**Kick-off: rolling chassis for a six-wheeled radio-controlled truck**

A private customer is building a large-scale model of a six-wheeled amphibious load carrier, to drive at shows and in the garden. He makes the hull himself. He needs the complete running chassis under it, with motor, steering and speed control. We build one a year.

**What it must fit**
- Hull arches at 145 mm pitch, three a side.
- Six hollow tyres, already chosen: 118 mm across, 56 mm wide, for a 53 mm bead seat.
- Four upright fixing faces for the hull, 93 mm apart over their outsides and 267.5 mm apart lengthwise, the front pair 6 mm ahead of the front axle.
- A 7.2 V battery pack and a radio receiver, both in the hull. The receiver takes three-pin plugs at 2.54 mm.

**What it must do**
- Drive all six wheels and steer the forward four, like the full-size vehicle.
- Carry 2 kg of hull, battery and radio.
- Reach 0.5 m/s on the level and climb 1 in 4, both laden.
- Keep the other five wheels on the ground while one middle wheel stands on a 20 mm block.
- Turn within a radius of 1 m.
- Clear the ground by 28 mm under the axles.

**Limits**
- Mass 3.2 kg without the payload.
- Width 260 mm with the wheels straight. Nothing higher than 225 mm above the floor, where the load bay begins.
- Dry ground, gravel and short grass.
- It must stop if the radio signal is lost, one action must cut the power, and a stalled motor must not overheat the chassis.
- The owner must be able to remove the motor with hand tools.

We are a small model and prototype workshop with the usual bench and computer-controlled machines. Outside firms do casting, moulding, printing, sheet work, gear cutting, heat treatment and finishing, and the model trade stocks running gear.

---

Laden, the truck weighs 2.8 + 2 = 4.8 kg, or 47 N, about 8 N a wheel. On a 1 in 4 slope it needs 11.4 N, and I add a tenth of the weight for rolling: 16 N at a radius of 59 mm is 0.95 N m at the wheels. The worst case for the drive is different. One wheel wedges against a stone, and everything that the motor gives at stall goes through that wheel.

**Getting the drive past three axles**

One motor on each axle would do away with the propeller shafts, but three geared 540 motors weigh 0.66 kg, all unsprung, against 0.22 kg for one on the frame. I take one. It can't lie between the rails. The drive line runs 86 mm above the floor and rises 17 mm with the middle axle. With a 5 mm fork radius that leaves 18 mm under the deck, and the can is 36 mm across. So the motor stands on the deck.

A shaft at wheel-centre height would run into the axle shafts. I run it 27 mm higher, over the rear and middle axles, and drop to each bevel pinion by spur gears of 20 and 34 teeth. The ratio is 4 in a planetary gearhead, 33/20 below it, 34/16 into the rear axle, 34/20 down and 30/12 at the bevels: 59.6 in all. On 7.2 V the motor runs at 9,000 rpm unloaded. At 6 A of its 16 A stall current it keeps 5,600 rpm, which gives 94 rpm at the wheels and 0.58 m/s. Its continuous 0.03 N m becomes 1.3 N m at the wheels after losses, against the 0.95 needed.

At stall the wheels see about 5 N m. In a 5 mm axle shaft with a 2 mm cross hole that is some 310 MPa in shear, too much for soft stainless, so the axle shafts are 420, hardened and ground. Hardened 2 mm pins carry the torque between the shafts and their gears, yokes and hubs. The spur gears are hobbed brass, and the input gear's teeth see about 95 MPa. Bevels, universal joints and sliding shafts are bought in hardened steel.

I leave out differentials, since a lifted wheel would take all the drive. The price is tyre scrub in turns.

The motor leans 11 degrees, so the upper joint of the short shaft to the rear axle works at 13 degrees. The lower one works at 24, so that shaft runs slightly unevenly.

The axle housings are full of crossing bores, and there are only three pairs. I have them printed in nylon powder, split down the middle, with the bearing seats machined and dowels between the halves. Shims set the bevel mesh.

**Five wheels down while the sixth climbs**

Independent suspension needs two joints in each half shaft, twelve in all. Live axles need only the four at the kingpins. Each axle hangs on four links of 3 mm steel rod with bought ball ends. At stall, with one wheel wedged, a lower link carries about 230 N, and the longest, 101 mm between balls, buckles near 790 N. The nylon eyes are weaker, and 230 N puts some 26 MPa on them in pull, so a ball end has to be pulled well past 230 N in a test. The middle upper links also land on the droop studs when the axle hangs, so those rods are alloy steel, as are the cranked tie rods.

Leaf packs clamped under the frame between the forward axles press on both. Coil-over dampers hold up the rear. I estimate 1.05 N/mm for a front pack, 0.55 for a middle pack and 0.44 for a coil. Two of each make 4.1 N/mm, so the payload sinks the frame by about 5 mm. The middle leaves are 0.4 mm thick and the front ones 0.5, because the middle axle has to roll furthest.

The rails are 3 mm aluminium, laser-cut. Over the middle axle they are only 5.5 mm deep, to give it room. With a third of the 31 N sprung load on the rear dampers, 195 mm away, the waist sees 67 MPa, and less in fact, as the load between relieves it. I set the assembly out with the right middle wheel raised 22 mm on a stand, to see links and shafts with the axle rolled.

**Four wheels from one servo**

Scrubbing four loaded tyres round on the spot takes about 0.3 N m at the servo, and a standard one gives 1 N m. It turns a post, and a lever under the deck pulls one knuckle on each forward axle. The middle axle gets about half the front angle.

At stall in mid-travel the top link pulls with 1 N m / 14 mm = 71 N on the post. Held only in the 8 mm centre member, the brass sleeve round the post would see 240 MPa. A foot that grips it over 27 mm brings that down to 160. At full lock the horn's lever is shorter, so the pull rises to about 110 N and the stress to 240 MPa, which half-hard brass, yielding near 310, still bears if it is soft-soldered; brazing would anneal it.

**Deck, wiring and assembly**

For one truck a year, a deck routed from polystyrene sheet and joined with solvent needs no tooling and no brackets. It is 100 mm wide, which leaves 3.7 mm to the wall of each rear tyre with the axle level. At 5 degrees of roll the tyre's top leans in by 5 mm, so the gap there has to be worked out for full bump, and the deck's edge trimmed if they can touch. The motor sits in a glued cradle, its gearhead screwed to a cross wall. The stall reaction of 0.48 N m puts 17 N on each of the two screws.

Polystyrene softens with heat, so the supply runs through a 10 A fuse, which the 16 A stall current opens. At three-quarters throttle, though, a stalled motor takes 12 A but draws only 9 A from the battery, so the fuse holds while 65 W heat the can. A thermal switch for 20 A, bedded on the can in heat-conducting epoxy, therefore breaks one motor lead. Polystyrene begins to give near 80 °C, so I start with a switch that opens at 70. The motor weighs 160 g and takes up some 74 J per degree, so 65 W bring it there from 20 °C in about a minute. The armature is hotter than the can and goes on heating it after the switch has opened, so the final temperature is set by test, and a long climb must leave the switch closed. It closes again as the can cools, so the driver must first take the throttle back to neutral. The bought controller goes to neutral when the receiver's pulses stop, and pulling the battery plug cuts everything. The motor leads arch over the can, where each has a plug connector, to the controller beside the cradle.

The frame and links go together first. Then the closed axles are raised from the rear forward, the middle and front ones each onto its sliding shaft. Dampers, knuckles, steering and leaves follow, then the deck and its cradle. The shaft bushes float in slow epoxy until shaft and motor have lined them up. Wheels and wiring come last. To remove the motor, the owner first takes out the servo, which stands in its way. He then pulls the two lead connectors apart, peels off the gear cover and strap, unhooks the spring over the can and takes out two screws. Leads soldered right through would need an iron, which is no hand tool. The thermal switch comes out with the motor.

**Against the memo**

- Arches and tyres: met, 145 mm pitch and bought tyres on 53 mm seats.
- Hull faces: met, 93 and 267.5 mm, and 6 mm ahead of the front axle. The tabs are undrilled and wait for the hull.
- Battery and receiver: the receiver's plugs match. Whether the leads reach into the hull is to be tested.
- Six driven wheels, four steered: met.
- Payload 2 kg: the springs carry it on paper, with about 8 mm of bump travel left at the front. The glued hull tabs, at 5 N each, aren't proven and need a load test.
- Speed: 0.58 m/s estimated, to be tested.
- Slope: 1.3 N m against 0.95, to be tested.
- 20 mm block: I estimate 28 mm of lift at one wheel, less 5 mm of sink, so 23 mm. To be tested.
- Turning radius: about 0.8 m estimated with the scrub, to be tested.
- Ground clearance: 32 mm under the lowest screw boss, so met if the laden tyres squash by less than 4 mm, to be measured.
- Mass: 2.8 kg estimated, to be weighed.
- Width: met, 231 mm.
- Height: met, about 200 mm over the motor leads, and some 4 mm more when the truck is empty.
- Signal loss: open until the customer's receiver is set to stop its pulses or send neutral, as one that holds its last command drives on. Power cut: met by the plug only with an opening in the hull, which he has to be asked for. Stall protection: to be tested with the fuse and the thermal switch, as the fuse alone misses a stall at part throttle.
- Motor removal: met with hand tools, as the leads unplug, though the servo has to come out first.

Weak spots still open: there is no servo saver, so a knock on a wheel reaches the servo's gears; a sprung horn has to replace the rigid one. Only the bearing shields keep grit out, so gravel and short grass call for sealed bearings and a trial. With one steered wheel wedged at stall, its kingpin joint passes the whole 5 N m, which is 625 N on each 2 mm trunnion, so the bought joint has to be tested for it. At full lock the single kingpin joints make the wheel speed ripple by about 15% each way, which I accept. A droop stud passes the rear propeller joint by little more than 1 mm with the middle axle at its stop, so the play has to be added up, and the stud shortened if they can touch.

design.py (build123d, millimetres) builds the pieces and their assembly, and ends with product, the parts list, where each made piece names the folder of its shop programs. Its other words: bodies: what moves as one, the first standing still; joins: how the copies of a body hold; joints: a tree, each at 0 in the pose drawn; loops: pins that close a linkage; couples: gears, screws, belts and cables; rolls: how it runs on the floor; springs: their two ends; cables: drawn only; order: each copy with the way it comes from, and how far; show: about six seconds of the product at work; along: threaded on before the wire is fixed; carries: the load of its use; yearly: how many are made in a year; spec: the ratings, loads, sizes and flows of such a product; drives: what moves each axis; tools: tool points with their payload. Part 1 of 4:

FILE: design.py
"""X points forward, Y to the left; the origin is on the floor, between the middle wheels."""
from functools import cache
from math import acos, atan2, cos, degrees, hypot, pi, radians, sin, tan

from build123d import *


X, Y, Z = Vector(1, 0, 0), Vector(0, 1, 0), Vector(0, 0, 1)
SIDES = (1, -1)  # left, right
CUT = Mode.SUBTRACT

# Stance
MIDDLE_X, AXLE_PITCH, TYRE_D = -4, 145, 118
AXLE_Z = TYRE_D / 2
LIFT_SHIFT, LIFT_TURN, LIFT_STEER = (4.3, -5.3, 11.3), (-7.4, -4, 0.7), -1.5
STAND_AT, STAND_TURN, STAND_BASE, STAND_H, STAND_T, STAND_PEAK = (2, -119), 4, (26, 53, 4), 20.8, 6, 8

# Small standard sizes
M3, M3_CLEAR, M3_CSK, M4, M4_CLEAR = 3, 3.4, 6.8, 4, 4.5
PILOT, PILOT_CLEAR, HEAD_ROOM = 2.3, 3.2, 6.2  # for 2.9 tapping screws
SERVO_SCREW, SERVO_PILOT = 2.5, 1.9
SHAFT_D, PIN_D, HUB_D, NOSE_D, NOSE_L, EDGE = 5, 2, 10, 6.8, 0.5, 0.3  # a nose bears on a bearing's inner ring only
PIN_PRESS, PIN_SLIP, LONG_PIN, DRIVE_PIN = 1.98, 2.02, 16, 12  # a hardened dowel is pressed into its hub and slips through its shaft
BEARING_D, BEARING_W, LIP_D, LIP = 11, 5, 8.5, 1.2  # bearing 685
END_PLAY, BORED_PLAY = 0.3, 0.2  # left in the printed seats, and in those that are bored from the split face
SHIM_D, SEAT_SHIM, SHIM_T = 7, (8, BEARING_D - 0.1), 0.3  # shims are picked from 0.1 to 0.5 at assembly, to set each bevel mesh and the height of each knuckle
INSERT_D, INSERT_L = 4, 6  # heat-set insert M3
END_THREAD, TAP_ROOM = 8.5, 1.2  # of blind M3 holes
FLAT = 0.5  # depth of a set screw's flat

# Deck and what stands on it; heights count from the deck's top
DECK_Z, SHEET, THIN, THICK, BLOCK = 128, 2, 1, 3, 5
DECK_X, DECK_W, SEAM_X, WALL_W = (-137, 165), 100, -64.5, 90
SPLICE = (15, 24)
SHAFT_SLOT, GEAR_WINDOW = (-94, 16), (-50, 12, 16)
DECK_SCREWS_X, DECK_SCREW_Y = (-39, 74), 6
FLOOR_X, BULKHEAD_X, BULKHEAD_H, FRONT_PAD, PAD_OVERHANG = (91, 192), 159.5, 24.5, (21.5, 42), 5
REAR_WALL_X, REAR_WALL_H, SLOPED_H = -135.5, 11, (20, 21.5)
TUNNEL_W, TUNNEL_H = 30, (13.5, 20)
REAR_PAD, REAR_PAD_Y, SHAFT_PAD, SHAFT_PAD_X, CRADLE_PAD = (14.5, 14), 28, (14, 52), -83.5, (7, 48)
PEDESTAL_RIB = 2.5
CRADLE_W = 37
CHEEK = [(-69, 0), (21, 0), (21, 29), (16, 29), (16, 39), (-4, 39), (-4, 35.5), (-69, 25)]
RIB_X, RIB = 6, [(0, 0), (10.5, 0), (2, 37), (0, 37)]
PEDESTAL_X, PEDESTAL_L, PEDESTAL_H, PEDESTAL_SIDE = (21, 47), 58, 23.5, (8, 29, 19)
TRAY_X, TRAY_Y, TRAY_H, TRAY_END_Y, TRAY_CAP = (40, 91), (10, 35), 8, (26, 42), (35, 56, 26, 36)
FIN = [(60, 0), (88, 0), (88, 19), (60, 14)]
HULL_PADS = {"rear": (-120.5, 13, 11), "front": (147, 20, 8)}  # x, length, drop of the tab
HULL_PAD_Y, TAB_W, TAB_LEG, TAB_BACK, TAB_T = (34, 46), 11, 11, 4.5, 1
TAB_CORNERS = {"rear": 2, "front": 4}

# Motor line; s runs along the motor's axis from its face, v square to it
MOTOR_AT, SLOPE = (-36, 0, 166.5), 11
MOTOR_D, MOTOR_L, MOTOR_SHAFT, MOTOR_BOSS, MOTOR_SCREWS, TERMINAL_Y = 35.8, 50, 3.175, 13, 25, 12  # 540 face
GEARHEAD_L, GEARHEAD_RATIO, GEARHEAD_SCREW_Y, GEARHEAD_PILOT, GEARHEAD_GRIP = 14, 4, 14, 18.5, 9  # one planetary stage
FINE_MODULE, PINION_TEETH, WHEEL_TEETH = 0.8, 20, 33
SHAFT_V = -FINE_MODULE * (PINION_TEETH + WHEEL_TEETH) / 2
GEAR_S, BUSH_WALL_S, SLOPED_S, SADDLES_S = -23.5, -32.5, -64, (-3, 40)
GEAR_WALL_S, SPACER_H, SHAFT_WAY = -GEARHEAD_L - THICK, 18, 7  # the brass shaft draws out forward through the gear wall and the saddles
BUSH_D, BUSH_HOLE, BUSH_FLANGE, BUSH_BORE = 7, 7.5, (10, 2.2), 5.03  # the bushes float in their holes until the epoxy has set
BUSH_STEPS = [(BUSH_D, SHEET), BUSH_FLANGE]
STRAP_S, STRAP_FOOT, STRAP_NOTCH, STRAP_BEVEL, HORN_V = (-24.5, -3.2, 3), -7, 28, 2.5, 8
SADDLE_TAB, SADDLE_TAB_AT = (5, 6), (-4.8, -1.2)  # at v, s
TIE_S, TIE_V = 44, -15

# Frame
RAIL_Y, RAIL_T, RAIL_X, RAIL_LOW, RAIL_WAIST, EAR_R = 21, 3, (-137, 158), 116, (20, 120.5, 60), 4.5
BAR, CENTRE_W, CENTRE_X = 8, 18, MIDDLE_X + AXLE_PITCH / 2
RAIL_TOP = DECK_Z - SHEET
BAR_Z = RAIL_TOP - BAR / 2
MEMBERS = {"Rear": -92, "Cross": DECK_SCREWS_X[0], "Front": 131}  # the front one is also the front axle's bump stop
# Both forward axles drop 8 mm: then the front one's horns lie in a hook of each rail, and the middle one's upper links on a stud in each rail
HOOK_X, HOOK_Z, DROOP_STUD, STUD_STEPS = (117.5, 122.5, 130.5), (85, 88.5), (-58, 102), [(6, 12)]
SEAT_L, SEAT_W, SEAT_SCREW, LEAF_SCREW, CLAMP_T = 30, 20, 3.5, 9, 1.5
RAIL_OUT = RAIL_Y + RAIL_T
SEAT_Y = RAIL_OUT + SEAT_W / 2
# Damper arms and their struts, as x, z
ARM = [(-175, 146.5), (-156.5, 146.5), (-138.5, 129.5), (-145.5, 122), (-161, 136.5), (-175, 136.5)]
STRUT = [(-160.5, 134.5), (-154, 142), (-137.5, 125.5), (-122, 125.5), (-122, 117), (-143, 117)]
STRUT_T, STRUT_SCREWS, ARM_SCREW, BRACE_AT, BRACE_L = 2, [(-133, 121), (-126, 121)], (-145.5, 128.5), (-153.5, 135.5), 60
DAMPER_POST_AT, DAMPER_POST_D, DAMPER_POST_FLATS, DAMPER_Y = (-168, 141.5), 8, 5, 42
DAMPER_POST_EYE = DAMPER_Y - RAIL_Y - RAIL_T
DAMPER_POST_STEPS, DAMPER_POST_FLAT_Z = [(DAMPER_POST_D, DAMPER_POST_EYE + 4)], (DAMPER_POST_EYE - 3.5, DAMPER_POST_EYE + 5)

# Axles, in their own coordinates
MODULE, FACE, BACKLASH = 1, 5, 0.1
INPUT_TEETH, TRANSFER_TEETH, THROUGH_TEETH, DROP_TEETH, BEVEL_TEETH, RING_TEETH, BEVEL_SHIFT = 16, 34, 20, 34, 12, 30, 0.3
THROUGH_Z = MODULE * (THROUGH_TEETH + DROP_TEETH) / 2
INPUT_Z = THROUGH_Z + MODULE * (TRANSFER_TEETH + INPUT_TEETH) / 2
GEAR_X, GEAR_L, GEAR_PIN = -32.5, 10, 7.5
TRANSFER_STEPS, TRANSFER_BORE, TRANSFER_SLOT = [(14, 0.7), (MODULE * (TRANSFER_TEETH + 2), 3), (14, NOSE_L)], HUB_D + 0.03, (LONG_PIN + 0.4, PIN_SLIP)
CASE_X, CASE_WALL, CASE_TOP_R, NOSE_X = (-39, -19.5), 2, 16.7, 15.5
DRUM_R, TUBE_D, RING_BACK, RING_PIN = 19.5, 15, 14, 11.3
RING_SEAT = RING_BACK + SHIM_T + BEARING_W
STEER_TUBE, REAR_TUBE, KINGPIN_Y = 52, 78, 64
HOUSING_SCREWS, DOME_SCREW, HOUSING_GRIP = [(15.5, -15.5), (-27.5, -22.5), (-37, 13.5), (12.5, 17.5)], (-42, 66), 5
DOWELS, DOWEL_DEPTH, SEAT_RELIEF = [(-35.5, -13), (4, 19.5)], 6.5, (12, 1.5)  # the cutter that finishes a split bearing seat runs out into the relief
DOWEL_HOLES = {1: 1.95, -1: PIN_SLIP}  # pressed into the left half
SEAM_BAND, SHAFT_COLLAR = (-35.5, 1.5, 0.6), (14, 1.2)
C_EAR, EAR_PLAY, KINGPIN_D, KINGPIN_L = (6.5, 12.5), SHIM_T + 0.02, 5, 3.5
LOWER_EAR, UPPER_EAR, KNUCKLE_BACK = (5.5, 6), (7, 8), (7, 16)  # radius and thickness; the upper ear carries the drag arm
TOWER_Y, PAD_Z, PAD_Y, PAD_L = (16, 28), 39, (30.5, 44), 12  # the leaf's curl slides on the pad, which is open above and wide enough for it as the axle rolls
CLEVIS_T, CLEVIS_PLAY, LUG_R, STOP_HORN = 3, 0.1, 4.8, (3.5, 25)  # a horn carries the upper links' bolt at its end, and meets the rail or its hook
YOKE_ROOT, YOKE_PIN, YOKE_L, TRUNNION = 5.2, 8.4, 12, 4
STUB_ENDS = {"middle": 41, "front": 50}  # from the kingpin
KNUCKLE_L = YOKE_L + 2 * BEARING_W + 1
SLIDER_REACH, SPLINE_AF = {"long": 46, "short": 31}, 4.5
PLUG_STEPS = [(BEARING_D - 0.2, BEARING_W), (LIP_D - 0.3, LIP)]
KINGPIN_STEPS, KINGPIN_BORE = [(KINGPIN_D - 0.04, KINGPIN_L)], 3
GEARS = {"through": (MODULE, THROUGH_TEETH), "drop": (MODULE, DROP_TEETH), "input": (MODULE, INPUT_TEETH),
         "pinion": (FINE_MODULE, PINION_TEETH), "wheel": (FINE_MODULE, WHEEL_TEETH)}

# Links: ball centres on the left side, on the frame and then on the axle. Those of the forward axles all come from behind and are splayed,
# so that such an axle yaws 1.3 degrees in 5 of roll, and a newton of traction lifts it by 0.6 (front) or 0.8 N (middle)
BALL_D, BALL_L, EYE_D, EYE_W, END_L, ROD_D, ROD_GAP, ROD_THREAD = 6.4, 9, 9, 3.2, 16.8, 3, 10, 9
INSIDE, OUTSIDE = RAIL_Y - BALL_L / 2, RAIL_Y + RAIL_T + BALL_L / 2
STEER_LOWER, STEER_UPPER, REAR_LOWER, REAR_UPPER = (-11, 37.5, 9), (-10, 7.5, 41), (13, 37.5, 4), (0, 14.5, 35)
LINKS = {
    "rear lower": ((-50, OUTSIDE, 116), REAR_LOWER),
    "rear upper": ((-102, OUTSIDE, 106), REAR_UPPER),
    "middle lower": ((-102, INSIDE, 106), STEER_LOWER),
    "middle upper": ((-82, INSIDE, 115), STEER_UPPER),
    "front lower": ((48, INSIDE, 104.5), STEER_LOWER),
    "front upper": ((84, INSIDE, 118), STEER_UPPER),
}

# Springs: 1.05 N/mm a front pack, 0.55 a middle pack and 0.44 a coil, 6.2 N m/rad in roll; hull, battery and radio (20 N) sink the frame by 3.5 to 5 mm
LEAF_Y, LEAF_W, LEAF_T, LEAF_RUNS = 38, 10, {"front": 0.5, "middle": 0.4}, (23, 14, 4)  # the straight ends of the main, second and short leaf
LEAF_START, LEAF_ROOT, LEAF_ARC, LEAF_CURL, LEAF_TIP, LEAF_FREE = 2, 14, 30, (10, 42), 1.5, 31
LEAF_Z, PACKER_T = RAIL_TOP - BAR - len(LEAF_RUNS) * LEAF_T["front"], round(len(LEAF_RUNS) * (LEAF_T["front"] - LEAF_T["middle"]), 1)
DAMPER_FOOT, DAMPER_CAP, DAMPER_D, CYLINDER_D, CYLINDER_END, CUP = (-26, DAMPER_Y, 7), (8, 15), 15, 10, 46, 12
DAMPER_L = DAMPER_POST_AT[1] - AXLE_Z - DAMPER_FOOT[2]
DAMPER_STROKE, SLEEVE_L, SLEEVE_GROOVE = (-9, 16), 23, (14.3, 3, 0.6)
COIL_D, COIL_WIRE, COIL_TURNS, COIL_FREE = 12.2, 0.9, 9, 55
COIL_L = DAMPER_L - CUP - 2 - DAMPER_CAP[1] - 1
PISTON_Z, PISTON_L = 32, 3
SLEEVE_BORES = (CYLINDER_D + 0.2, COIL_D + 0.6)

# What the axles' travel asks of the parts that follow it: degrees at the left lower link and about the roll axis, then mm in dampers and sliding shafts
AXLE_TRAVEL = {"rear": ((-6, 3.5), (-5, 5)), "middle": ((-8, 1.6), (-2.5, 14)), "front": ((-5.5, 8), (-5, 5))}
LINK_ROCK = 2  # of a link about its own length
LEVEL = (-3.84, 7.5)
DAMPER_TRAVEL, SPLINE_TRAVEL = (-6, 13), {"input": (-3.6, 1.7), "rear": (-3.4, 0.5), "front": (-1.6, 2.2)}

# Steering
SERVO_L, SERVO_W, SERVO_EARS, SERVO_HOLES, SERVO_UP, SERVO_DOWN, SERVO_AXIS = 40.4, 20, 54.5, (49.5, 10), 10, 26.7, 10.1  # standard servo
SERVO_X, SERVO_Z = sum(PEDESTAL_X) / 2, DECK_Z + PEDESTAL_H + BLOCK
HORN_R, HORN_TOP, HORN_T, SERVO_SWING, GROMMET = 14, 22.5, 3, 45, (7, 6, 4.5)
LEAD_NOTCH, LEAD_BOOT, LEAD_Z, SERVO_SEAMS = (5, 3.5), (4.4, 1.5, 4), 134, (-19.5, -3)
POST_X, POST_D, POST_Z, POST_BORE = CENTRE_X, 4, (105, 193), 4.2
POST_SLEEVE_D, POST_SLEEVE_STEP, FOOT_SEAT = (6, 6.6), 155, 9
FOOT_STEPS, FOOT_BORE = [(FOOT_SEAT + 0.05, BAR), (10, 12), (7.4, 7)], POST_SLEEVE_D[0] + 0.03
POST_ARM_R, POST_ARM_Z, POST_ARM_T, COLLAR_L, COLLAR_SPIGOT, COLLAR_FOOT = 20, 174.5, 1.5, 9.5, 7, (11.5, 1)
# Each drag link lies square to the path of its knuckle's ball, so that 5 degrees of roll or 4 mm of bump steer the wheels by 1.5 degrees at most
LEVER_ARMS, LEVER_T, LEVER_SPACER = {"front": (17, 108), "middle": (14, -83)}, 3, 22  # length and angle from x
TIE_BALL, TIE_CRANK, TIE_ARM_T = (15, 3.3, -6), (11, 20, 42, 6), 10  # from the kingpin; the arms splay so that their lines meet near the rear axle
DRAG_BALLS = {1: (12.5, -14, C_EAR[1] + EAR_PLAY + UPPER_EAR[1] + BALL_L / 2), -1: (-11, 25.5, 29)}  # the left knuckle steers the front axle by 29 degrees
TIE_HALF = KINGPIN_Y + TIE_BALL[1] - ROD_GAP
POST_SCREWS = (POST_Z[0] + LEVER_T + COLLAR_L / 2, POST_ARM_Z + POST_ARM_T + COLLAR_L / 2)
POST_FLATS = [(z - POST_Z[0] - 3, z - POST_Z[0] + 3) for z in POST_SCREWS]
POST_SLEEVE_Z = (POST_Z[0] + LEVER_T + COLLAR_L + 0.1, POST_ARM_Z - 0.1)
POST_SLEEVE_STEPS = [(POST_SLEEVE_D[0], POST_SLEEVE_STEP - POST_SLEEVE_Z[0]), (POST_SLEEVE_D[1], POST_SLEEVE_Z[1] - POST_SLEEVE_STEP)]
COLLAR_STEPS = [(COLLAR_SPIGOT - 0.1, POST_ARM_T), COLLAR_FOOT, (HUB_D, COLLAR_L - COLLAR_FOOT[1])]
SPACER_STEPS = [(7, LEVER_SPACER)]

# Wheels; z runs outward from the back of the rim's web
WEB_Y, REAR_WEB_Y, WEB_T, RIM_Z, RIM_BORE, BEAD_D, RIM_LIP = 88, 83, 3, (-27, 25), 49, 53, (55.5, 1.5)
RIM_WELL, VENT = (51, 9), (2, -10)  # the well leaves 18.5 mm over the set screw, where a standard 1.5 mm key swings through 80 degrees
TYRE_W, TYRE_WALL, LUG_H, LUGS = 56, 2, 4, 18
DISC_D, FLANGE_D, FLANGE_T, BOSS_D, BOSS_L, BOLT_R, SET_SCREW_L = 44, 30, 3, 16.5, 7, 11.3, 5
SPIGOT_D, DRIVE_SLOT, DRIVE_PIN_Z = 13, (2.1, 3.8), 2.5  # a cross pin drives each steered hub by a slot, and the rim shuts it in
HEX_AF, HEX_L, HEX_BORE, HEX_PIN, SPOKES = 12, 14, 7.5, 4, 8  # 12 mm wheel hexagon
CAP_D, CAP_BORE, CAP_RISE = 20, 12.5, 1.5
HUB_Y = KINGPIN_Y + KNUCKLE_L
HUB_STEPS = [(NOSE_D, NOSE_L), (SPIGOT_D, WEB_Y + WEB_T + THIN - HUB_Y - NOSE_L), (FLANGE_D, FLANGE_T), (BOSS_D, BOSS_L)]
HUB_SCREW = sum(length for d, length in HUB_STEPS) - BOSS_L / 2
STUB_FLAT = (KNUCKLE_L + HUB_SCREW - 3, KNUCKLE_L + HUB_SCREW + 3)
STUB_NECK = (4.2, STUB_ENDS["front"] - 4, 1.3)  # diameter, start and width
REAR_BOSS = (REAR_TUBE + HEX_L - REAR_WEB_Y, 2)  # floor of the hexagon, and its thickness

# Shafts as (start, end, pin holes), in the coordinates of what carries them
YOKE_DEPTH = YOKE_ROOT + 0.3
REAR_JOINT_X, FRONT_JOINT_X = CASE_X[0] - YOKE_L - 0.2, NOSE_X + YOKE_L + 0.2
INPUT_JOINT_X = GEAR_X + GEAR_L + BEARING_W + LIP + YOKE_L + 0.2
TOP_JOINT_S = SLOPED_S - BUSH_FLANGE[1] - END_PLAY - YOKE_L
WHEEL_S = GEAR_S + FACE + NOSE_L  # the shaft gear's hub points to the rear
SHAFTS = {
    "steering axle": (YOKE_DEPTH - KINGPIN_Y, KINGPIN_Y - YOKE_DEPTH, [YOKE_PIN - KINGPIN_Y, RING_PIN, KINGPIN_Y - YOKE_PIN]),
    "rear axle": (0.5 - REAR_TUBE - HEX_BORE, REAR_TUBE + HEX_BORE - 0.5, [-REAR_TUBE - HEX_PIN, RING_PIN, REAR_TUBE + HEX_PIN]),
    "rear through": (GEAR_X - BEARING_W, FRONT_JOINT_X - YOKE_DEPTH, [GEAR_X + GEAR_PIN, FRONT_JOINT_X - YOKE_PIN]),
    "middle through": (REAR_JOINT_X + YOKE_DEPTH, FRONT_JOINT_X - YOKE_DEPTH, [REAR_JOINT_X + YOKE_PIN, GEAR_X + GEAR_PIN, FRONT_JOINT_X - YOKE_PIN]),
    "front through": (REAR_JOINT_X + YOKE_DEPTH, GEAR_X + GEAR_L + BEARING_W, [REAR_JOINT_X + YOKE_PIN, GEAR_X + GEAR_PIN]),
    "input": (GEAR_X - BEARING_W, INPUT_JOINT_X - YOKE_DEPTH, [GEAR_X + GEAR_L - GEAR_PIN, INPUT_JOINT_X - YOKE_PIN]),
    "brass": (TOP_JOINT_S + YOKE_DEPTH, WHEEL_S, [TOP_JOINT_S + YOKE_PIN, WHEEL_S - GEAR_PIN]),
    **{f"{axle} stub": (YOKE_DEPTH, end, [YOKE_PIN, KNUCKLE_L + DRIVE_PIN_Z]) for axle, end in STUB_ENDS.items()},
}

# Electrics beside the cradle
CONTROLLER, CONTROLLER_AT = (34, 24, 9), (-24, 37)
FUSE_AT, BATTERY_PLUG_AT, RECEIVER_PLUG_AT = Vector(6, 46, DECK_Z), Vector(27, 46, DECK_Z + 5), Vector(22, 27.5, DECK_Z)
# Over the can, in the motor's coordinates
THERMAL_SWITCH, THERMAL_AT = (16, 8, 5), (70, 28)  # length, width and height; the angle round the can, and s
LEAD_PLUG, LEAD_PLUGS_AT = (5, 18), {1: (8.5, 21.5, -7), -1: (2.9, 23, -7)}  # diameter and length; the rear end of each


# ---------------------------------------------------------------- features that many pieces share
def at(origin, z=Z, x=None):
    """A place with its z along z and its x as near to x as it can be."""
    z = Vector(z).normalized()
    x = Vector(x) if x is not None else (X if abs(z.X) < 0.9 else Z)
    return Plane(origin=Vector(origin), x_dir=x - z * x.dot(z), z_dir=z).location


def barrel(d, a, b, mode=Mode.ADD):
    a, b = Vector(a), Vector(b)
    with Locations(at((a + b) / 2, b - a)):
        Cylinder(d / 2, (b - a).length, mode=mode)


def tube(d, z0, z1, mode=Mode.ADD):
    barrel(d, (0, 0, z0), (0, 0, z1), mode)


def block(xs, ys, zs, mode=Mode.ADD):
    with Locations(tuple(sum(v) / 2 for v in (xs, ys, zs))):
        Box(*(abs(v[1] - v[0]) for v in (xs, ys, zs)), mode=mode)


def cross_hole(z, d=PIN_SLIP):
    barrel(d, (-7, 0, z), (7, 0, z), CUT)


def groove(d, start, width):
    spun(rectangle((d / 2, d), (start, start + width)), CUT)


def screw_pin_hole(z):
    """Through a hub, tapped M3 on its +x side."""
    cross_hole(z)
    barrel(M3, (0, 0, z), (HUB_D, 0, z), CUT)


def outline(points, plane=Plane.XY, radius=0):
    area = sum(a[0] * b[1] - a[1] * b[0] for a, b in zip(points, points[1:] + points[:1]))
    with BuildSketch(plane) as s:
        Polygon(*(points if area > 0 else points[::-1]), align=None)
        if radius:
            fillet(s.vertices(), radius)
    return s.sketch


def spun(points, mode=Mode.ADD):
    revolve(outline(points, Plane.XZ), Axis.Z, mode=mode)


def rectangle(xs, ys):
    return [(xs[0], ys[0]), (xs[1], ys[0]), (xs[1], ys[1]), (xs[0], ys[1])]


def centred(length, width):
    return rectangle((-length / 2, length / 2), (-width / 2, width / 2))


def lobes(circles, plane=Plane.XY):
    """Circles (x, y, radius), each tied to the next by its two tangents."""
    with BuildSketch(plane) as s:
        for x, y, r in circles:
            with Locations((x, y)):
                Circle(r)
        for a, b in zip(circles, circles[1:]):
            way, spread = atan2(b[1] - a[1], b[0] - a[0]), acos((a[2] - b[2]) / hypot(b[0] - a[0], b[1] - a[1]))
            Polygon(*[(c[0] + c[2] * cos(way + k * spread), c[1] + c[2] * sin(way + k * spread)) for c, k in ((a, -1), (b, -1), (b, 1), (a, 1))], align=None)
    return s.sketch


def plate(shape, t, holes=(), windows=()):
    """A flat piece from z = 0 to t; holes are (x, y, diameter)."""
    with BuildPart() as p:
        extrude(outline(shape) if isinstance(shape, list) else shape, amount=t, dir=Z)
        for x, y, d in holes:
            barrel(d, (x, y, 0), (x, y, t), CUT)
        for window in windows:
            extrude(outline(window, radius=1.2), amount=t, dir=Z, mode=CUT)
    return p.part


def contour(steps):
    """The (r, z) outline of steps (diameter, length) from z = 0 up, with both ends chamfered."""
    points, z = [], 0
    for d, length in steps:
        points += [(d / 2, z), (d / 2, z + length)]
        z += length
    first, last = points[0][0], points[-1][0]
    return [(first - EDGE, 0), (first, EDGE), *points[1:-1], (last, z - EDGE), (last - EDGE, z)]


def turned(steps, bore=0):
    points, r = contour(steps), bore / 2
    top, lead = points[-1][1], 0.2 if bore else 0
    spun(points + ([(r + lead, top), (r, top - lead), (r, lead), (r + lead, 0)] if bore else [(0, top), (0, 0)]))


def polar(r, angle):
    return r * cos(angle), r * sin(angle)


def half_tooth(module, teeth, r, shift=0):
    """Half the angle that a 20 degree involute tooth spans at radius r."""
    pressure, pitch = radians(20), module * teeth / 2
    roll = acos(min(pitch * cos(pressure) / r, 1))
    return (module * (pi / 2 + 2 * shift * tan(pressure)) - BACKLASH) / (2 * pitch) + tan(pressure) - pressure - tan(roll) + roll


def spur_outline(module, teeth, z):
    pitch = module * teeth / 2
    root, tip = pitch - 1.25 * module, pitch + module
    low = max(pitch * cos(radians(20)), root + 0.3 * module)
    radii, flare = (low, (low + tip) / 2, tip), 0.12 * module / root
    foot = half_tooth(module, teeth, low) + flare
    edges = []
    for k in range(teeth):
        mid = 2 * pi * k / teeth
        up, down = ([polar(r, mid + side * half_tooth(module, teeth, r)) for r in radii] for side in (-1, 1))
        gap = [down[0], polar(root, mid + foot), polar(root, mid + 2 * pi / teeth - foot)]
        edges += [Edge.make_line(polar(root, mid - foot), up[0]), Edge.make_three_point_arc(*up), Edge.make_line(up[2], down[2]), Edge.make_three_point_arc(*down[::-1]),
                  Edge.make_line(*gap[:2]), Edge.make_line(*gap[1:])]
    return Pos(0, 0, z) * Face(Wire(edges))


def bevel_teeth(teeth, mate, shift):
    """Straight bevel teeth about z, with the cone's apex at the origin."""
    cone, reach = atan2(teeth, mate), MODULE * hypot(teeth, mate) / 2
    virtual, line = teeth / cos(cone), Vector(sin(cone), 0, cos(cone))
    flank = []
    for h in (-1.6, -0.9, -0.45, 0, 0.5, 1):
        h = (h + shift) * MODULE
        angle = half_tooth(MODULE, virtual, MODULE * virtual / 2 + h, shift) / cos(cone)
        point = Vector(*polar(MODULE * teeth / 2 + h * cos(cone), angle), MODULE * mate / 2 - h * sin(cone))
        flank.append(point * (reach / point.dot(line)))
    section = flank + [Vector(p.X, -p.Y, p.Z) for p in flank[::-1]]
    tooth = Solid.make_loft([Wire.make_polygon([p * f for p in section]) for f in (0.7, 1)], ruled=True)
    with PolarLocations(0, teeth):
        add(tooth)


def foot(s):
    """The v at which a cross wall that is square to the motor meets the deck."""
    return (DECK_Z - MOTOR_AT[2] - s * sin(radians(SLOPE))) / cos(radians(SLOPE))


DRIVE_WAY = Vector(cos(radians(SLOPE)), 0, sin(radians(SLOPE)))
DRIVE = at(MOTOR_AT, DRIVE_WAY, Y)
AXLES = {name: Pos(MIDDLE_X + k * AXLE_PITCH, 0, AXLE_Z) for name, k in (("rear", -1), ("middle", 0), ("front", 1))}
AXLES["middle"] *= Pos(LIFT_SHIFT) * Rot(*LIFT_TURN)


def spot(place, *point):
    return (place * Pos(*point)).position


def way(place, direction):
    return spot(place, direction) - place.position


def sided(point, side):
    return Vector(point[0], side * point[1], point[2])


def knuckle_place(axle, side):
    return AXLES[axle] * Pos(0, side * KINGPIN_Y, 0) * Rot(0, 0, LIFT_STEER if axle == "middle" else 0)


def drag_ball(side):
    return Vector(DRAG_BALLS[side])


# ---------------------------------------------------------------- polystyrene deck
def deck_screws():
    return [(x, side * DECK_SCREW_Y, M3_CLEAR) for x in DECK_SCREWS_X for side in SIDES]


def make_main_deck():
    x, length, width = GEAR_WINDOW
    return plate(rectangle((SEAM_X, DECK_X[1]), (-DECK_W / 2, DECK_W / 2)), SHEET, [*deck_screws(), (POST_X, 0, FOOT_STEPS[1][0] + 0.5)],
                 [rectangle((x - length / 2, x + length / 2), (-width / 2, width / 2))])


def make_rear_deck():
    rear, end, w, slot = DECK_X[0], SHAFT_SLOT[0], DECK_W / 2, SHAFT_SLOT[1] / 2
    return plate([(rear, -w), (SEAM_X, -w), (SEAM_X, w), (rear, w), (rear, slot), (end, slot), (end, -slot), (rear, -slot)], SHEET)


def make_deck_splice():
    return plate(centred(*SPLICE), THIN)


def make_front_floor():
    return plate(rectangle(FLOOR_X, (-WALL_W / 2, WALL_W / 2)), THICK)


def make_front_bulkhead():
    return plate(rectangle((-WALL_W / 2, WALL_W / 2), (0, BULKHEAD_H)), SHEET)


def make_front_pad():
    return plate(centred(*FRONT_PAD), SHEET)


def make_front_pad_lid():
    return plate(centred(*FRONT_PAD), THIN)


def make_rear_wall():
    w, slot = WALL_W / 2, SHAFT_SLOT[1] / 2
    return plate([(-w, 0), (-slot, 0), (-slot, 5), (slot, 5), (slot, 0), (w, 0), (w, REAR_WALL_H), (-w, REAR_WALL_H)], SHEET)


def make_sloped_bulkhead():
    w, mid, low = WALL_W / 2, TUNNEL_W / 2, foot(SLOPED_S)
    wing, top = (low + h for h in SLOPED_H)
    return plate([(-w, low), (w, low), (w, wing), (mid, wing), (mid, top), (-mid, top), (-mid, wing), (-w, wing)], SHEET, [(0, SHAFT_V, BUSH_HOLE)])


def tunnel_corners():
    """Rear foot, front foot, front top and rear top of a tunnel side."""
    rear, front = REAR_WALL_X + SHEET, spot(DRIVE, 0, foot(SLOPED_S), SLOPED_S).X
    return [(rear, 0), (front, 0), (front - TUNNEL_H[1] * tan(radians(SLOPE)), TUNNEL_H[1]), (rear, TUNNEL_H[0])]


def make_tunnel_side():
    return plate(tunnel_corners(), SHEET)


def make_tunnel_roof():
    (x1, z1), (x0, z0) = tunnel_corners()[2:]
    return plate(rectangle((0, round(hypot(x1 - x0, z1 - z0) - 0.2)), (-TUNNEL_W / 2, TUNNEL_W / 2)), THIN)


def make_rear_pad():
    return plate(centred(*REAR_PAD), THIN)


def make_shaft_pad():
    return plate(centred(*SHAFT_PAD), THIN)


def make_cradle_pad():
    """It lies behind the cradle and along the foot of each cheek, across the deck's seam."""
    rear, w, inner = CHEEK[0][0], CRADLE_PAD[1] / 2, CRADLE_W / 2 + SHEET
    half = [(rear - CRADLE_PAD[0], w), (RIB_X, w), (RIB_X, inner), (rear - THIN, inner)]
    return plate(half + [(x, -y) for x, y in half[::-1]], THIN)


def make_cradle_cheek():
    hole = spot(DRIVE, 0, TIE_V, TIE_S)
    return plate(CHEEK, SHEET, [(hole.X, hole.Z - DECK_Z, 1.5)])


def make_cradle_rib():
    return plate(RIB, SHEET)


def make_bush_wall():
    return plate(rectangle((-CRADLE_W / 2, CRADLE_W / 2), (foot(BUSH_WALL_S), -9)), SHEET, [(0, SHAFT_V, BUSH_HOLE)])


def make_gear_spacer():
    """A pair stands on the deck between the bush wall and the gear wall, and gives both their lean and their distance."""
    rear, front = (spot(DRIVE, 0, foot(s), s).X for s in (BUSH_WALL_S + SHEET, GEAR_WALL_S))
    lean = SPACER_H * tan(radians(SLOPE))
    return plate([(rear, 0), (front, 0), (front - lean, SPACER_H), (rear - lean, SPACER_H)], SHEET)


def make_gear_wall():
    with BuildSketch() as s:
        Circle(CRADLE_W / 2)
        Polygon(*rectangle((-CRADLE_W / 2, CRADLE_W / 2), (foot(GEAR_WALL_S), 0)), align=None)
    return plate(s.sketch, THICK, [(0, 0, GEARHEAD_PILOT), (0, SHAFT_V, SHAFT_WAY), *[(side * GEARHEAD_SCREW_Y, 0, M3_CLEAR) for side in SIDES]])


def make_gear_cover():
    with BuildSketch() as s:
        Circle(CRADLE_W / 2 + 1.3)
        Polygon(*rectangle((-CRADLE_W, CRADLE_W), (-CRADLE_W, -14)), align=None, mode=CUT)
        Polygon(*rectangle((-CRADLE_W / 2, CRADLE_W / 2), (-14, 0)), align=None)
    return plate(s.sketch, THIN)


def shaft_notch():
    return lobes([(0, SHAFT_V, SHAFT_WAY / 2), (0, 0, SHAFT_WAY / 2)])


def make_front_saddle():
    w, r = CRADLE_W / 2, MOTOR_D / 2
    with BuildSketch() as s:
        Polygon(*rectangle((-w, w), (foot(SADDLES_S[1]), -10)), align=None)
        Circle(r, mode=CUT)
        add(shaft_notch(), mode=CUT)
    return plate(s.sketch, THICK)


def make_rear_saddle():
    w, r, low = CRADLE_W / 2, MOTOR_D / 2, foot(SADDLES_S[0])
    with BuildSketch() as s:
        Polygon(*rectangle((-w, w), (low, 0)), align=None)
        Polygon(*rectangle((-w - THIN, w + THIN), (-7, HORN_V)), align=None)
        Circle(r, mode=CUT)
        add(shaft_notch(), mode=CUT)
        Polygon(*rectangle((-r, r), (0, HORN_V)), align=None, mode=CUT)
    return plate(s.sketch, THICK)


def make_saddle_tab():
    return plate(centred(*SADDLE_TAB), THIN)


def make_motor_strap():
    """An arch of webbing over the gears; its upper part laps onto the motor."""
    r, (rear, notch, front) = CRADLE_W / 2, STRAP_S
    with BuildPart() as p:
        for start, end, angle in ((rear, notch, 0), (notch, front, STRAP_NOTCH)):
            revolve(outline(rectangle((r, r + THIN), (start, end)), Plane.XZ.rotated((0, 0, angle))), Axis.Z, 180 - 2 * angle)
        for side in SIDES:
            block((side * r, side * (r + THIN)), (STRAP_FOOT, 0), (rear, notch))
        chamfer(p.faces().sort_by(Axis.Z)[-1].edges().filter_by(GeomType.LINE), STRAP_BEVEL)
    return p.part


def make_pedestal_wall():
    return plate(rectangle((-CRADLE_W / 2 - SHEET, CRADLE_W / 2 + SHEET), (0, PEDESTAL_H)), SHEET)


def make_pedestal_side():
    return plate(rectangle(PEDESTAL_SIDE[:2], (0, PEDESTAL_SIDE[2])), SHEET)


def servo_holes():
    return [(a * SERVO_HOLES[1] / 2, b * SERVO_HOLES[0] / 2) for a in SIDES for b in SIDES]


def make_pedestal_top():
    w, end, (notch, depth) = SERVO_W / 2 + 0.3, SERVO_L / 2 + 0.3, LEAD_NOTCH
    half = [(w, end), (w, -end), (notch / 2, -end), (notch / 2, -end - depth)]  # the notch lets the servo's lead and its boot through
    return plate(centred(PEDESTAL_X[1] - PEDESTAL_X[0], PEDESTAL_L), BLOCK, [(x, y, SERVO_PILOT) for x, y in servo_holes()], [half + [(-x, y) for x, y in half[::-1]]])


def make_pedestal_rib():
    return plate(rectangle((-CRADLE_W / 2 - SHEET, CRADLE_W / 2 + SHEET), (0, PEDESTAL_RIB)), SHEET)


def make_tray_wall():
    return plate(rectangle(TRAY_X, (0, TRAY_H)), SHEET)


def make_tray_end():
    return plate(centred(TRAY_END_Y[1] - TRAY_END_Y[0], TRAY_H), SHEET)


def make_tray_lid():
    (x0, x1), (y0, y1), step = TRAY_X, TRAY_Y, PEDESTAL_X[1] + 1
    return plate([(x0 - SHEET, TRAY_END_Y[0]), (step, TRAY_END_Y[0]), (step, y0), (x1, y0), (x1, y1), (x0 - SHEET, y1)], THIN)


def make_tray_cap():
    return plate(centred(TRAY_CAP[1] - TRAY_CAP[0], TRAY_CAP[3] - TRAY_CAP[2]), SHEET)


def make_tray_fin():
    return plate(FIN, THIN)


def hull_pad(end):
    return plate(centred(HULL_PADS[end][1], HULL_PAD_Y[1] - HULL_PAD_Y[0]), BLOCK)


def make_rear_hull_pad():
    return hull_pad("rear")


def make_front_hull_pad():
    return hull_pad("front")


def hull_tab(end):
    """An angle whose leg lies under the pad and whose tab hangs down at +y."""
    out, drop = TAB_LEG - TAB_BACK, HULL_PADS[end][2]
    with BuildPart() as p:
        with BuildSketch(Plane.YZ) as s:
            Polygon((-TAB_BACK, -TAB_T), (out - TAB_T, -TAB_T), (out - TAB_T, -drop), (out, -drop), (out, 0), (-TAB_BACK, 0), align=None)
            fillet(s.vertices().sort_by_distance((out, 0))[0], 2 * TAB_T)
            fillet(s.vertices().sort_by_distance((out - TAB_T, -TAB_T))[0], TAB_T)
        extrude(amount=TAB_W / 2, both=True)
        fillet(p.edges().filter_by(Axis.Y).group_by(Axis.Z)[0], TAB_CORNERS[end])
    return p.part


def make_rear_hull_tab():
    return hull_tab("rear")


def make_front_hull_tab():
    return hull_tab("front")


def make_wheel_stand():
    (length, width, t), half = STAND_BASE, STAND_BASE[1] / 2 - 8
    with BuildPart() as p:
        extrude(outline(centred(length, width), radius=1.5), amount=t)
        extrude(outline([(-half, t), (half, t), (STAND_PEAK + 4, t + STAND_H), (STAND_PEAK - 4, t + STAND_H)], Plane.YZ.offset(-STAND_T / 2)), amount=STAND_T / 2, both=True)
    return p.part


# ---------------------------------------------------------------- frame
def rail_holes():
    """Clear holes, tapped holes and countersunk holes, as x, z."""
    mount = {name: (frame[0], frame[2]) for name, (frame, axle) in LINKS.items()}
    clear = [*[(x, BAR_Z) for x in MEMBERS.values()], *[(CENTRE_X + k * SEAT_SCREW, BAR_Z) for k in SIDES], mount["rear upper"], DROOP_STUD]
    return clear, [mount["rear lower"], *STRUT_SCREWS], [mount[name] for name in ("middle upper", "front lower", "front upper")]


def rail(side):
    clear, tapped, sunk = rail_holes()
    (half, waist, front), (back, throat, tip), (under, ledge) = RAIL_WAIST, HOOK_X, HOOK_Z
    shallow = RAIL_TOP - BAR
    with BuildSketch() as s:
        Polygon((RAIL_X[0], RAIL_LOW), (-half - 8, RAIL_LOW), (-half, waist), (half, waist), (half + 8, RAIL_LOW), (front - 8, RAIL_LOW), (front, shallow),
                (RAIL_X[1], shallow), (RAIL_X[1], RAIL_TOP), (RAIL_X[0], RAIL_TOP), align=None)
        Polygon((back, ledge), (throat - 1, under), (tip, under), (tip, ledge), (throat, ledge), (throat, shallow), (back - 6, shallow), align=None)
        for x, z in {DROOP_STUD, *[(frame[0], frame[2]) for frame, axle in LINKS.values()]}:
            with Locations((x, z)):
                Circle(EAR_R)
            Polygon(*rectangle((x - EAR_R, x + EAR_R), (z, shallow)), align=None)
    with BuildPart() as p:
        add(plate(s.sketch, RAIL_T, [(*h, M3_CLEAR) for h in clear + sunk] + [(*h, M3) for h in tapped]))
        with Locations(*[at((*h, 0 if side > 0 else RAIL_T), -side * Z) for h in sunk]):
            CounterSinkHole(M3_CLEAR / 2, M3_CSK / 2, RAIL_T, 90)
    return p.part


def make_left_rail():
    return rail(1)


def make_right_rail():
    return rail(-1)


def cross_member(width, ends, tops):
    with BuildPart() as p:
        Box(width, 2 * RAIL_Y, BAR)
        for side in SIDES:
            for x in ends:
                barrel(M3, (x, side * RAIL_Y, 0), (x, side * (RAIL_Y - END_THREAD), 0), CUT)
                barrel(M3 - 0.5, (x, side * RAIL_Y, 0), (x, side * (RAIL_Y - END_THREAD - TAP_ROOM), 0), CUT)
            for x in tops:
                barrel(M3, (x, side * DECK_SCREW_Y, -BAR), (x, side * DECK_SCREW_Y, BAR), CUT)
    return p.part


def make_cross_member():
    return cross_member(BAR, [0], [0])


def make_rear_member():
    return cross_member(BAR, [0], [])


def make_front_member():
    return cross_member(BAR, [0], [])


def make_centre_member():
    with BuildPart() as p:
        add(cross_member(CENTRE_W, [-SEAT_SCREW, SEAT_SCREW], [DECK_SCREWS_X[1] - CENTRE_X]))
        tube(FOOT_SEAT, -BAR, BAR, CUT)
    return p.part


def make_droop_stud():
    with BuildPart() as p:
        turned(STUD_STEPS, M3)
    return p.part


def make_leaf_seat():
    with BuildPart() as p:
        Box(SEAT_L, SEAT_W, BAR)
        for k in SIDES:
            barrel(M3_CLEAR, (k * SEAT_SCREW, -SEAT_W, 0), (k * SEAT_SCREW, SEAT_W, 0), CUT)
            barrel(M3, (k * LEAF_SCREW, LEAF_Y - SEAT_Y, -BAR), (k * LEAF_SCREW, LEAF_Y - SEAT_Y, BAR), CUT)
    return p.part


def make_leaf_clamp():
    return plate(outline(centred(SEAT_L, LEAF_W), radius=1), CLAMP_T, [(k * LEAF_SCREW, 0, M3_CLEAR) for k in SIDES])


def make_leaf_packer():
    """It makes the middle pack as thick as the front one, so that one clamp grips both."""
    return plate(rectangle((0, SEAT_L / 2 - LEAF_START), (-LEAF_W / 2, LEAF_W / 2)), PACKER_T, [(LEAF_SCREW - LEAF_START, 0, M3_CLEAR)])


def make_damper_arm():
    return plate(outline(ARM, radius=2), RAIL_T, [(*DAMPER_POST_AT, M3_CLEAR), (*BRACE_AT, M3_CLEAR), (*ARM_SCREW, M3)])


def make_arm_strut():
    return plate(outline(STRUT, radius=1), STRUT_T, [(*h, M3_CLEAR) for h in (*STRUT_SCREWS, ARM_SCREW, BRACE_AT)])


def make_damper_post():
    with BuildPart() as p:
        turned(DAMPER_POST_STEPS)
        for k in SIDES:
            block((k * DAMPER_POST_FLATS / 2, k * DAMPER_POST_D), (-DAMPER_POST_D, DAMPER_POST_D), DAMPER_POST_FLAT_Z, CUT)
        cross_hole(DAMPER_POST_EYE, PILOT_CLEAR)
        tube(M3, 0, END_THREAD, CUT)
        tube(M3 - 0.5, 0, END_THREAD + TAP_ROOM, CUT)
    return p.part


# ---------------------------------------------------------------- springs and dampers
def leaf_line(axle, angle):
    """Along the underside of a main leaf that is bent down by angle: radius, start of the curl, and the curl's centre."""
    a, r = radians(angle), LEAF_ARC / radians(angle)
    start = Vector(LEAF_ROOT + r * sin(a), r * cos(a) - r) + Vector(cos(a), -sin(a)) * LEAF_RUNS[0]
    return r, start, start + Vector(sin(a), cos(a)) * (LEAF_CURL[0] + LEAF_T[axle])


def leaf_place(axle, side):
    ahead = 1 if axle == "front" else -1
    return at((CENTRE_X + ahead * LEAF_START, side * LEAF_Y, LEAF_Z), -ahead * Y, ahead * X)


def leaf_foot(axle, side, angle):
    """The point of the curl that is nearest to the axle's pad."""
    centre, up = leaf_line(axle, angle)[2], way(AXLES[axle], Z)
    down = Vector(up.X, 0, up.Z).normalized() * -(LEAF_CURL[0] + LEAF_T[axle])
    return min((spot(leaf_place(axle, side), centre.X, centre.Y, k * LEAF_W / 2) + down for k in SIDES), key=up.dot)


@cache
def leaf_angle(axle, side):
    """How far the leaf is bent down when its curl lies on the axle's pad."""
    low, high = 1, LEAF_FREE
    for _ in range(20):
        angle = (low + high) / 2
        gap = (leaf_foot(axle, side, angle) - spot(AXLES[axle], 0, 0, PAD_Z)).dot(way(AXLES[axle], Z))
        low, high = (angle, high) if gap > 0 else (low, angle)
    return round(low, 2)


def leaf(axle, side, layer):
    """The main leaf with its curled tip (layer 0), or one of the shorter ones that lie on it."""
    angle, t = leaf_angle(axle, side), LEAF_T[axle]
    r, lift = leaf_line(axle, angle)[0], layer * t
    faces = []
    for h in (lift, lift + t):
        with BuildLine() as line:
            root = Line((0, h), (LEAF_ROOT, h))
            bow = JernArc(root @ 1, root % 1, r + h, -angle)
            run = Line(bow @ 1, bow @ 1 + bow % 1 * LEAF_RUNS[layer])
            if layer == 0:
                curl = JernArc(run @ 1, run % 1, LEAF_CURL[0] + t - h, LEAF_CURL[1])
                run = Line(curl @ 1, curl @ 1 + curl % 1 * LEAF_TIP)
        faces.append((line.line, root @ 0, run @ 1))
    with BuildPart() as p:
        with BuildSketch():
            with BuildLine():
                add([f[0] for f in faces])
                Line(faces[0][1], faces[1][1])
                Line(faces[0][2], faces[1][2])
            make_face()
        extrude(amount=LEAF_W / 2, both=True)
        barrel(M3_CLEAR, (LEAF_SCREW - LEAF_START, -1, 0), (LEAF_SCREW - LEAF_START, 2, 0), CUT)
    return p.part


# The leaves of each axle come from three blanks with one free shape each; they are drawn as they sit.
def make_front_leaf():
    return leaf("front", 1, 0)


def make_front_second_leaf():
    return leaf("front", 1, 1)


def make_front_short_leaf():
    return leaf("front", 1, 2)


def make_middle_left_leaf():
    return leaf("middle", 1, 0)


def make_middle_left_second_leaf():
    return leaf("middle", 1, 1)


def make_middle_left_short_leaf():
    return leaf("middle", 1, 2)


def make_middle_right_leaf():
    return leaf("middle", -1, 0)


def make_middle_right_second_leaf():
    return leaf("middle", -1, 1)


def make_middle_right_short_leaf():
    return leaf("middle", -1, 2)


def ball_eye(d, length):
    """An eye about x at the origin, with its shank along +z."""
    barrel(EYE_D, (-EYE_W / 2, 0, 0), (EYE_W / 2, 0, 0))
    spun([(0, 3), (EYE_W / 2 - 0.1, 3), (d / 2 - 0.4, 6.5), (d / 2, length), (0, length)])
    Sphere(BALL_D / 2 + 0.05, mode=CUT)


def make_ball_end():
    with BuildPart() as p:
        ball_eye(5.6, END_L)
        tube(ROD_D, 7, END_L, CUT)
    return p.part


def necked_ball(neck_d, bore=M3 + 0.05):
    with BuildPart() as p:
        Sphere(BALL_D / 2)
        neck = [(neck_d / 2, 3.2), (2.6, 4), (2.6, BALL_L / 2), (0, BALL_L / 2)]
        spun([(r, -z) for r, z in neck[::-1]] + neck)
        tube(bore, -BALL_L, BALL_L, CUT)
    return p.part


def make_pivot_ball():
    return necked_ball(3.8)


def make_threaded_ball():
    return necked_ball(3.8, M3)


def make_damper_ball():
    return necked_ball(4.6)


def make_damper_cap():
    with BuildPart() as p:
        spun([(0, DAMPER_CAP[0]), (DAMPER_D / 2 - 1, DAMPER_CAP[0]), (DAMPER_D / 2, DAMPER_CAP[0] + 1), (DAMPER_D / 2, DAMPER_CAP[1]), (0, DAMPER_CAP[1])])
        with BuildSketch():
            RegularPolygon(DAMPER_D / 2 - 0.4, 8, major_radius=False)
        extrude(amount=DAMPER_CAP[1], mode=Mode.INTERSECT)
    return p.part


def make_damper_eye():
    with BuildPart() as p:
        ball_eye(7, DAMPER_CAP[0])
    return p.part


def make_damper_cylinder():
    with BuildPart() as p:
        tube(CYLINDER_D, DAMPER_CAP[1], CYLINDER_END)
        tube(8, PISTON_Z - DAMPER_STROKE[1], PISTON_Z + PISTON_L - DAMPER_STROKE[0], CUT)
        tube(3.1, PISTON_Z, CYLINDER_END, CUT)
    return p.part


def make_damper_rod():
    with BuildPart() as p:
        ball_eye(6, CUP)
        spun([(0, CUP), (DAMPER_D / 2 - 1, CUP), (DAMPER_D / 2 - 0.5, CUP + 2), (0, CUP + 2)])
        tube(3, CUP, DAMPER_L - PISTON_Z)
        tube(7.9, DAMPER_L - PISTON_Z - PISTON_L, DAMPER_L - PISTON_Z)
    return p.part


def make_damper_sleeve():
    with BuildPart() as p:
        turned([(DAMPER_D, SLEEVE_L)])
        tube(SLEEVE_BORES[0], 0, 1, CUT)
        tube(SLEEVE_BORES[1], 1, SLEEVE_L, CUT)
        groove(*SLEEVE_GROOVE)
    return p.part


def make_coil_spring():
    with BuildPart() as p:
        tube(COIL_D, 0, COIL_L)
        tube(COIL_D - 2 * COIL_WIRE, 0, COIL_L, CUT)
    return p.part


# ---------------------------------------------------------------- axles
def gear_radius(teeth):
    return MODULE * (teeth / 2 + 1) + 0.7


def along_x(d, xs, z, mode=Mode.ADD):
    barrel(d, (xs[0], 0, z), (xs[1], 0, z), mode)


def along_y(d, x, ys, z, mode=Mode.ADD):
    barrel(d, (x, ys[0], z), (x, ys[1], z), mode)

def housing_screws(rear):
    return HOUSING_SCREWS + [DOME_SCREW] * rear


def split_seats(rear):
    """The seats of the fore-and-aft bearings, as (z, from x, to x, the ends that have a shoulder)."""
    back, front = GEAR_X - BEARING_W, GEAR_X + GEAR_L + END_PLAY
    seats = [(THROUGH_Z, NOSE_X - LIP - BEARING_W - END_PLAY, NOSE_X - LIP, (0, 1))]
    for z in [0, THROUGH_Z] + [INPUT_Z] * rear:
        seats += [(z, back - SHIM_T * (z == 0), GEAR_X, (0,)), (z, front, front + BEARING_W, (1,))]
    return seats


@cache
def housing_shell(rear):
    """The left half of an axle: drum, tube, gear case, link lugs, and for a steering axle the kingpin yoke and the leaf's pad."""
    end = REAR_TUBE if rear else STEER_TUBE
    above = [(THROUGH_Z, gear_radius(TRANSFER_TEETH)), (INPUT_Z, CASE_TOP_R)] if rear else [(THROUGH_Z, gear_radius(THROUGH_TEETH))]
    shafts = [(0, gear_radius(DROP_TEETH)), *above]
    case = [(0, z, r + CASE_WALL) for z, r in shafts]
    lower, upper = (REAR_LOWER, REAR_UPPER) if rear else (STEER_LOWER, STEER_UPPER)
    back, front, outer_seat = GEAR_X - BEARING_W, GEAR_X + GEAR_L + BEARING_W, end - BEARING_W - BORED_PLAY
    with BuildPart() as p:
        extrude(lobes(case, Plane.YZ.offset(CASE_X[0])), amount=CASE_X[1] - CASE_X[0])
        chamfer(p.faces().sort_by(Axis.X)[0].edges(), 3)
        chamfer(p.faces().sort_by(Axis.X)[-1].edges(), 1.5)
        revolve(outline([(0, -1), (DRUM_R - 0.1, -1), (DRUM_R - 0.1, 10), (16, 14), (8.5, 22), (TUBE_D / 2, 24), (TUBE_D / 2, end), (0, end)]), Axis.Y)
        along_x(TUBE_D, (CASE_X[1] - 1, NOSE_X), THROUGH_Z)
        along_x(TUBE_D + 3, (CASE_X[1] - 1, -10), 0)
        block((CASE_X[1] - 1, NOSE_X - 3), (-1, 4.5), (5, THROUGH_Z))
        for x, z in housing_screws(rear):
            along_y(HEAD_ROOM + 2.2, x, (-1, 10), z)
        along_y(6, DOWELS[1][0], (-1, DOWEL_DEPTH + 2), DOWELS[1][1])
        along_x(SHAFT_COLLAR[0], (CASE_X[0] - SHAFT_COLLAR[1], CASE_X[0]), 0)
        for k in SIDES:  # the lower link's clevis
            cheek = Plane.XZ.offset(-lower[1] - k * (BALL_L / 2 + CLEVIS_PLAY))
            extrude(lobes([(0, 0, TUBE_D / 2 + 1), (lower[0], lower[2], EAR_R)], cheek), amount=CLEVIS_T, dir=Y * k)
        extrude(lobes([(upper[0], THROUGH_Z + 2, 6.5), (upper[0], upper[2], LUG_R)], Plane.XZ), amount=upper[1] - BALL_L / 2, dir=Y)
        if rear:
            extrude(lobes([(0, z, r + 1.2) for y, z, r in case], Plane.YZ.offset(-29)), amount=2)  # the flange round the case
            with Locations(at((CASE_X[0] + 0.5, 0, INPUT_Z - 3), -X)):
                Cone(15, 11, 14.5, align=(Align.CENTER, Align.CENTER, Align.MIN))  # the dome behind the input gear
            along_x(TUBE_D, (CASE_X[1] - 1, front + LIP), INPUT_Z)
            extrude(lobes([(DAMPER_Y, 0, 5), (DAMPER_Y, DAMPER_FOOT[2], 4.4)], Plane.YZ), amount=DAMPER_FOOT[0] + BALL_L / 2)
            barrel(PILOT, (DAMPER_FOOT[0], DAMPER_Y, DAMPER_FOOT[2]), (DAMPER_FOOT[0] + 15, DAMPER_Y, DAMPER_FOOT[2]), CUT)
            along_x(16, (CASE_X[0] - 11.5, CASE_X[0] - 1.5), INPUT_Z - 3, CUT)
        else:
            block((-4.5, 4.5), (end - 8, end), (-C_EAR[1], C_EAR[1]))
            for k in SIDES:
                extrude(lobes([(0, end - 3.5, 4.4), (0, KINGPIN_Y, 4.4)], Plane.XY.offset(k * C_EAR[0])), amount=k * (C_EAR[1] - C_EAR[0]))
            barrel(PILOT, (0, KINGPIN_Y, -C_EAR[1]), (0, KINGPIN_Y, C_EAR[1]), CUT)
            extrude(lobes([(0, z, r + SEAM_BAND[2]) for y, z, r in case], Plane.YZ.offset(SEAM_BAND[0])), amount=SEAM_BAND[1])
            along_x(SHAFT_COLLAR[0], (CASE_X[0] - SHAFT_COLLAR[1], CASE_X[0]), THROUGH_Z)
            along_x(HUB_D + 1, (CASE_X[0] - SHAFT_COLLAR[1], CASE_X[0]), THROUGH_Z, CUT)
            (inner, outer), (post, edge), (horn, reach) = TOWER_Y, PAD_Y, STOP_HORN
            tower = [(inner, 5), (outer, 5), (outer, PAD_Z - 5), (post, PAD_Z - 3), (post, upper[2] + horn), (inner, upper[2] + horn)]
            extrude(outline(tower, Plane.YZ), amount=5, both=True)
            block((-PAD_L / 2, PAD_L / 2), (post, edge), (PAD_Z - 3, PAD_Z))
            extrude(lobes([(upper[0], upper[2], horn), (-3, upper[2], horn)], Plane.XZ.offset(-reach)), amount=reach - upper[1] - BALL_L / 2 - CLEVIS_PLAY, dir=-Y)
        along_y(PILOT_CLEAR, upper[0], (-1, STOP_HORN[1]), upper[2], CUT)
        along_y(PILOT_CLEAR, lower[0], (lower[1] - BALL_L, lower[1] + BALL_L), lower[2], CUT)
        # room for the ring gear and the axle shaft, with the seats of its bearings
        seat, lip = BEARING_D / 2, LIP_D / 2
        revolve(outline([(0, -1), (16, -1), (16, 9.8), (seat + 1, RING_BACK - 0.4), (seat, RING_BACK), (seat, RING_SEAT), (lip, RING_SEAT), (lip, outer_seat),
                         (seat, outer_seat), (seat, end - EDGE), (seat + EDGE, end), (0, end)]), Axis.Y, mode=CUT)
        along_x(15.6, (front + LIP, -8), 0, CUT)
        for z, r in shafts:
            along_x(2 * r, (GEAR_X, GEAR_X + GEAR_L + END_PLAY), z, CUT)
            open_behind = z == THROUGH_Z and not rear
            along_x(LIP_D, (CASE_X[0] if open_behind else back - 0.4 - SHIM_T * (z == 0), NOSE_X if z == THROUGH_Z else front + LIP), z, CUT)
        for z, start, stop, shoulders in split_seats(rear):
            along_x(BEARING_D, (start, stop), z, CUT)
            for k in shoulders:
                along_x(SEAT_RELIEF[0], [(start, start + SEAT_RELIEF[1]), (stop - SEAT_RELIEF[1], stop)][k], z, CUT)
        split(bisect_by=Plane.XZ, keep=Keep.BOTTOM)
    return p.part


def housing(rear, side):
    with BuildPart() as p:
        add(housing_shell(rear) if side > 0 else mirror(housing_shell(rear), Plane.XZ, mode=Mode.PRIVATE))
        for x, z in housing_screws(rear):
            if side > 0:
                along_y(PILOT, x, (0, 10), z, CUT)
            else:
                along_y(PILOT_CLEAR, x, (-HOUSING_GRIP, 0), z, CUT)
                along_y(HEAD_ROOM, x, (-25, -HOUSING_GRIP), z, CUT)
        for x, z in DOWELS:
            along_y(DOWEL_HOLES[side], x, (0, side * DOWEL_DEPTH), z, CUT)
    return p.part


def make_steering_housing_left():
    return housing(False, 1)


def make_steering_housing_right():
    return housing(False, -1)


def make_rear_housing_left():
    return housing(True, 1)


def make_rear_housing_right():
    return housing(True, -1)


def make_blanking_plug():
    with BuildPart() as p:  # closes the front axle's unused output
        turned(PLUG_STEPS)
    return p.part
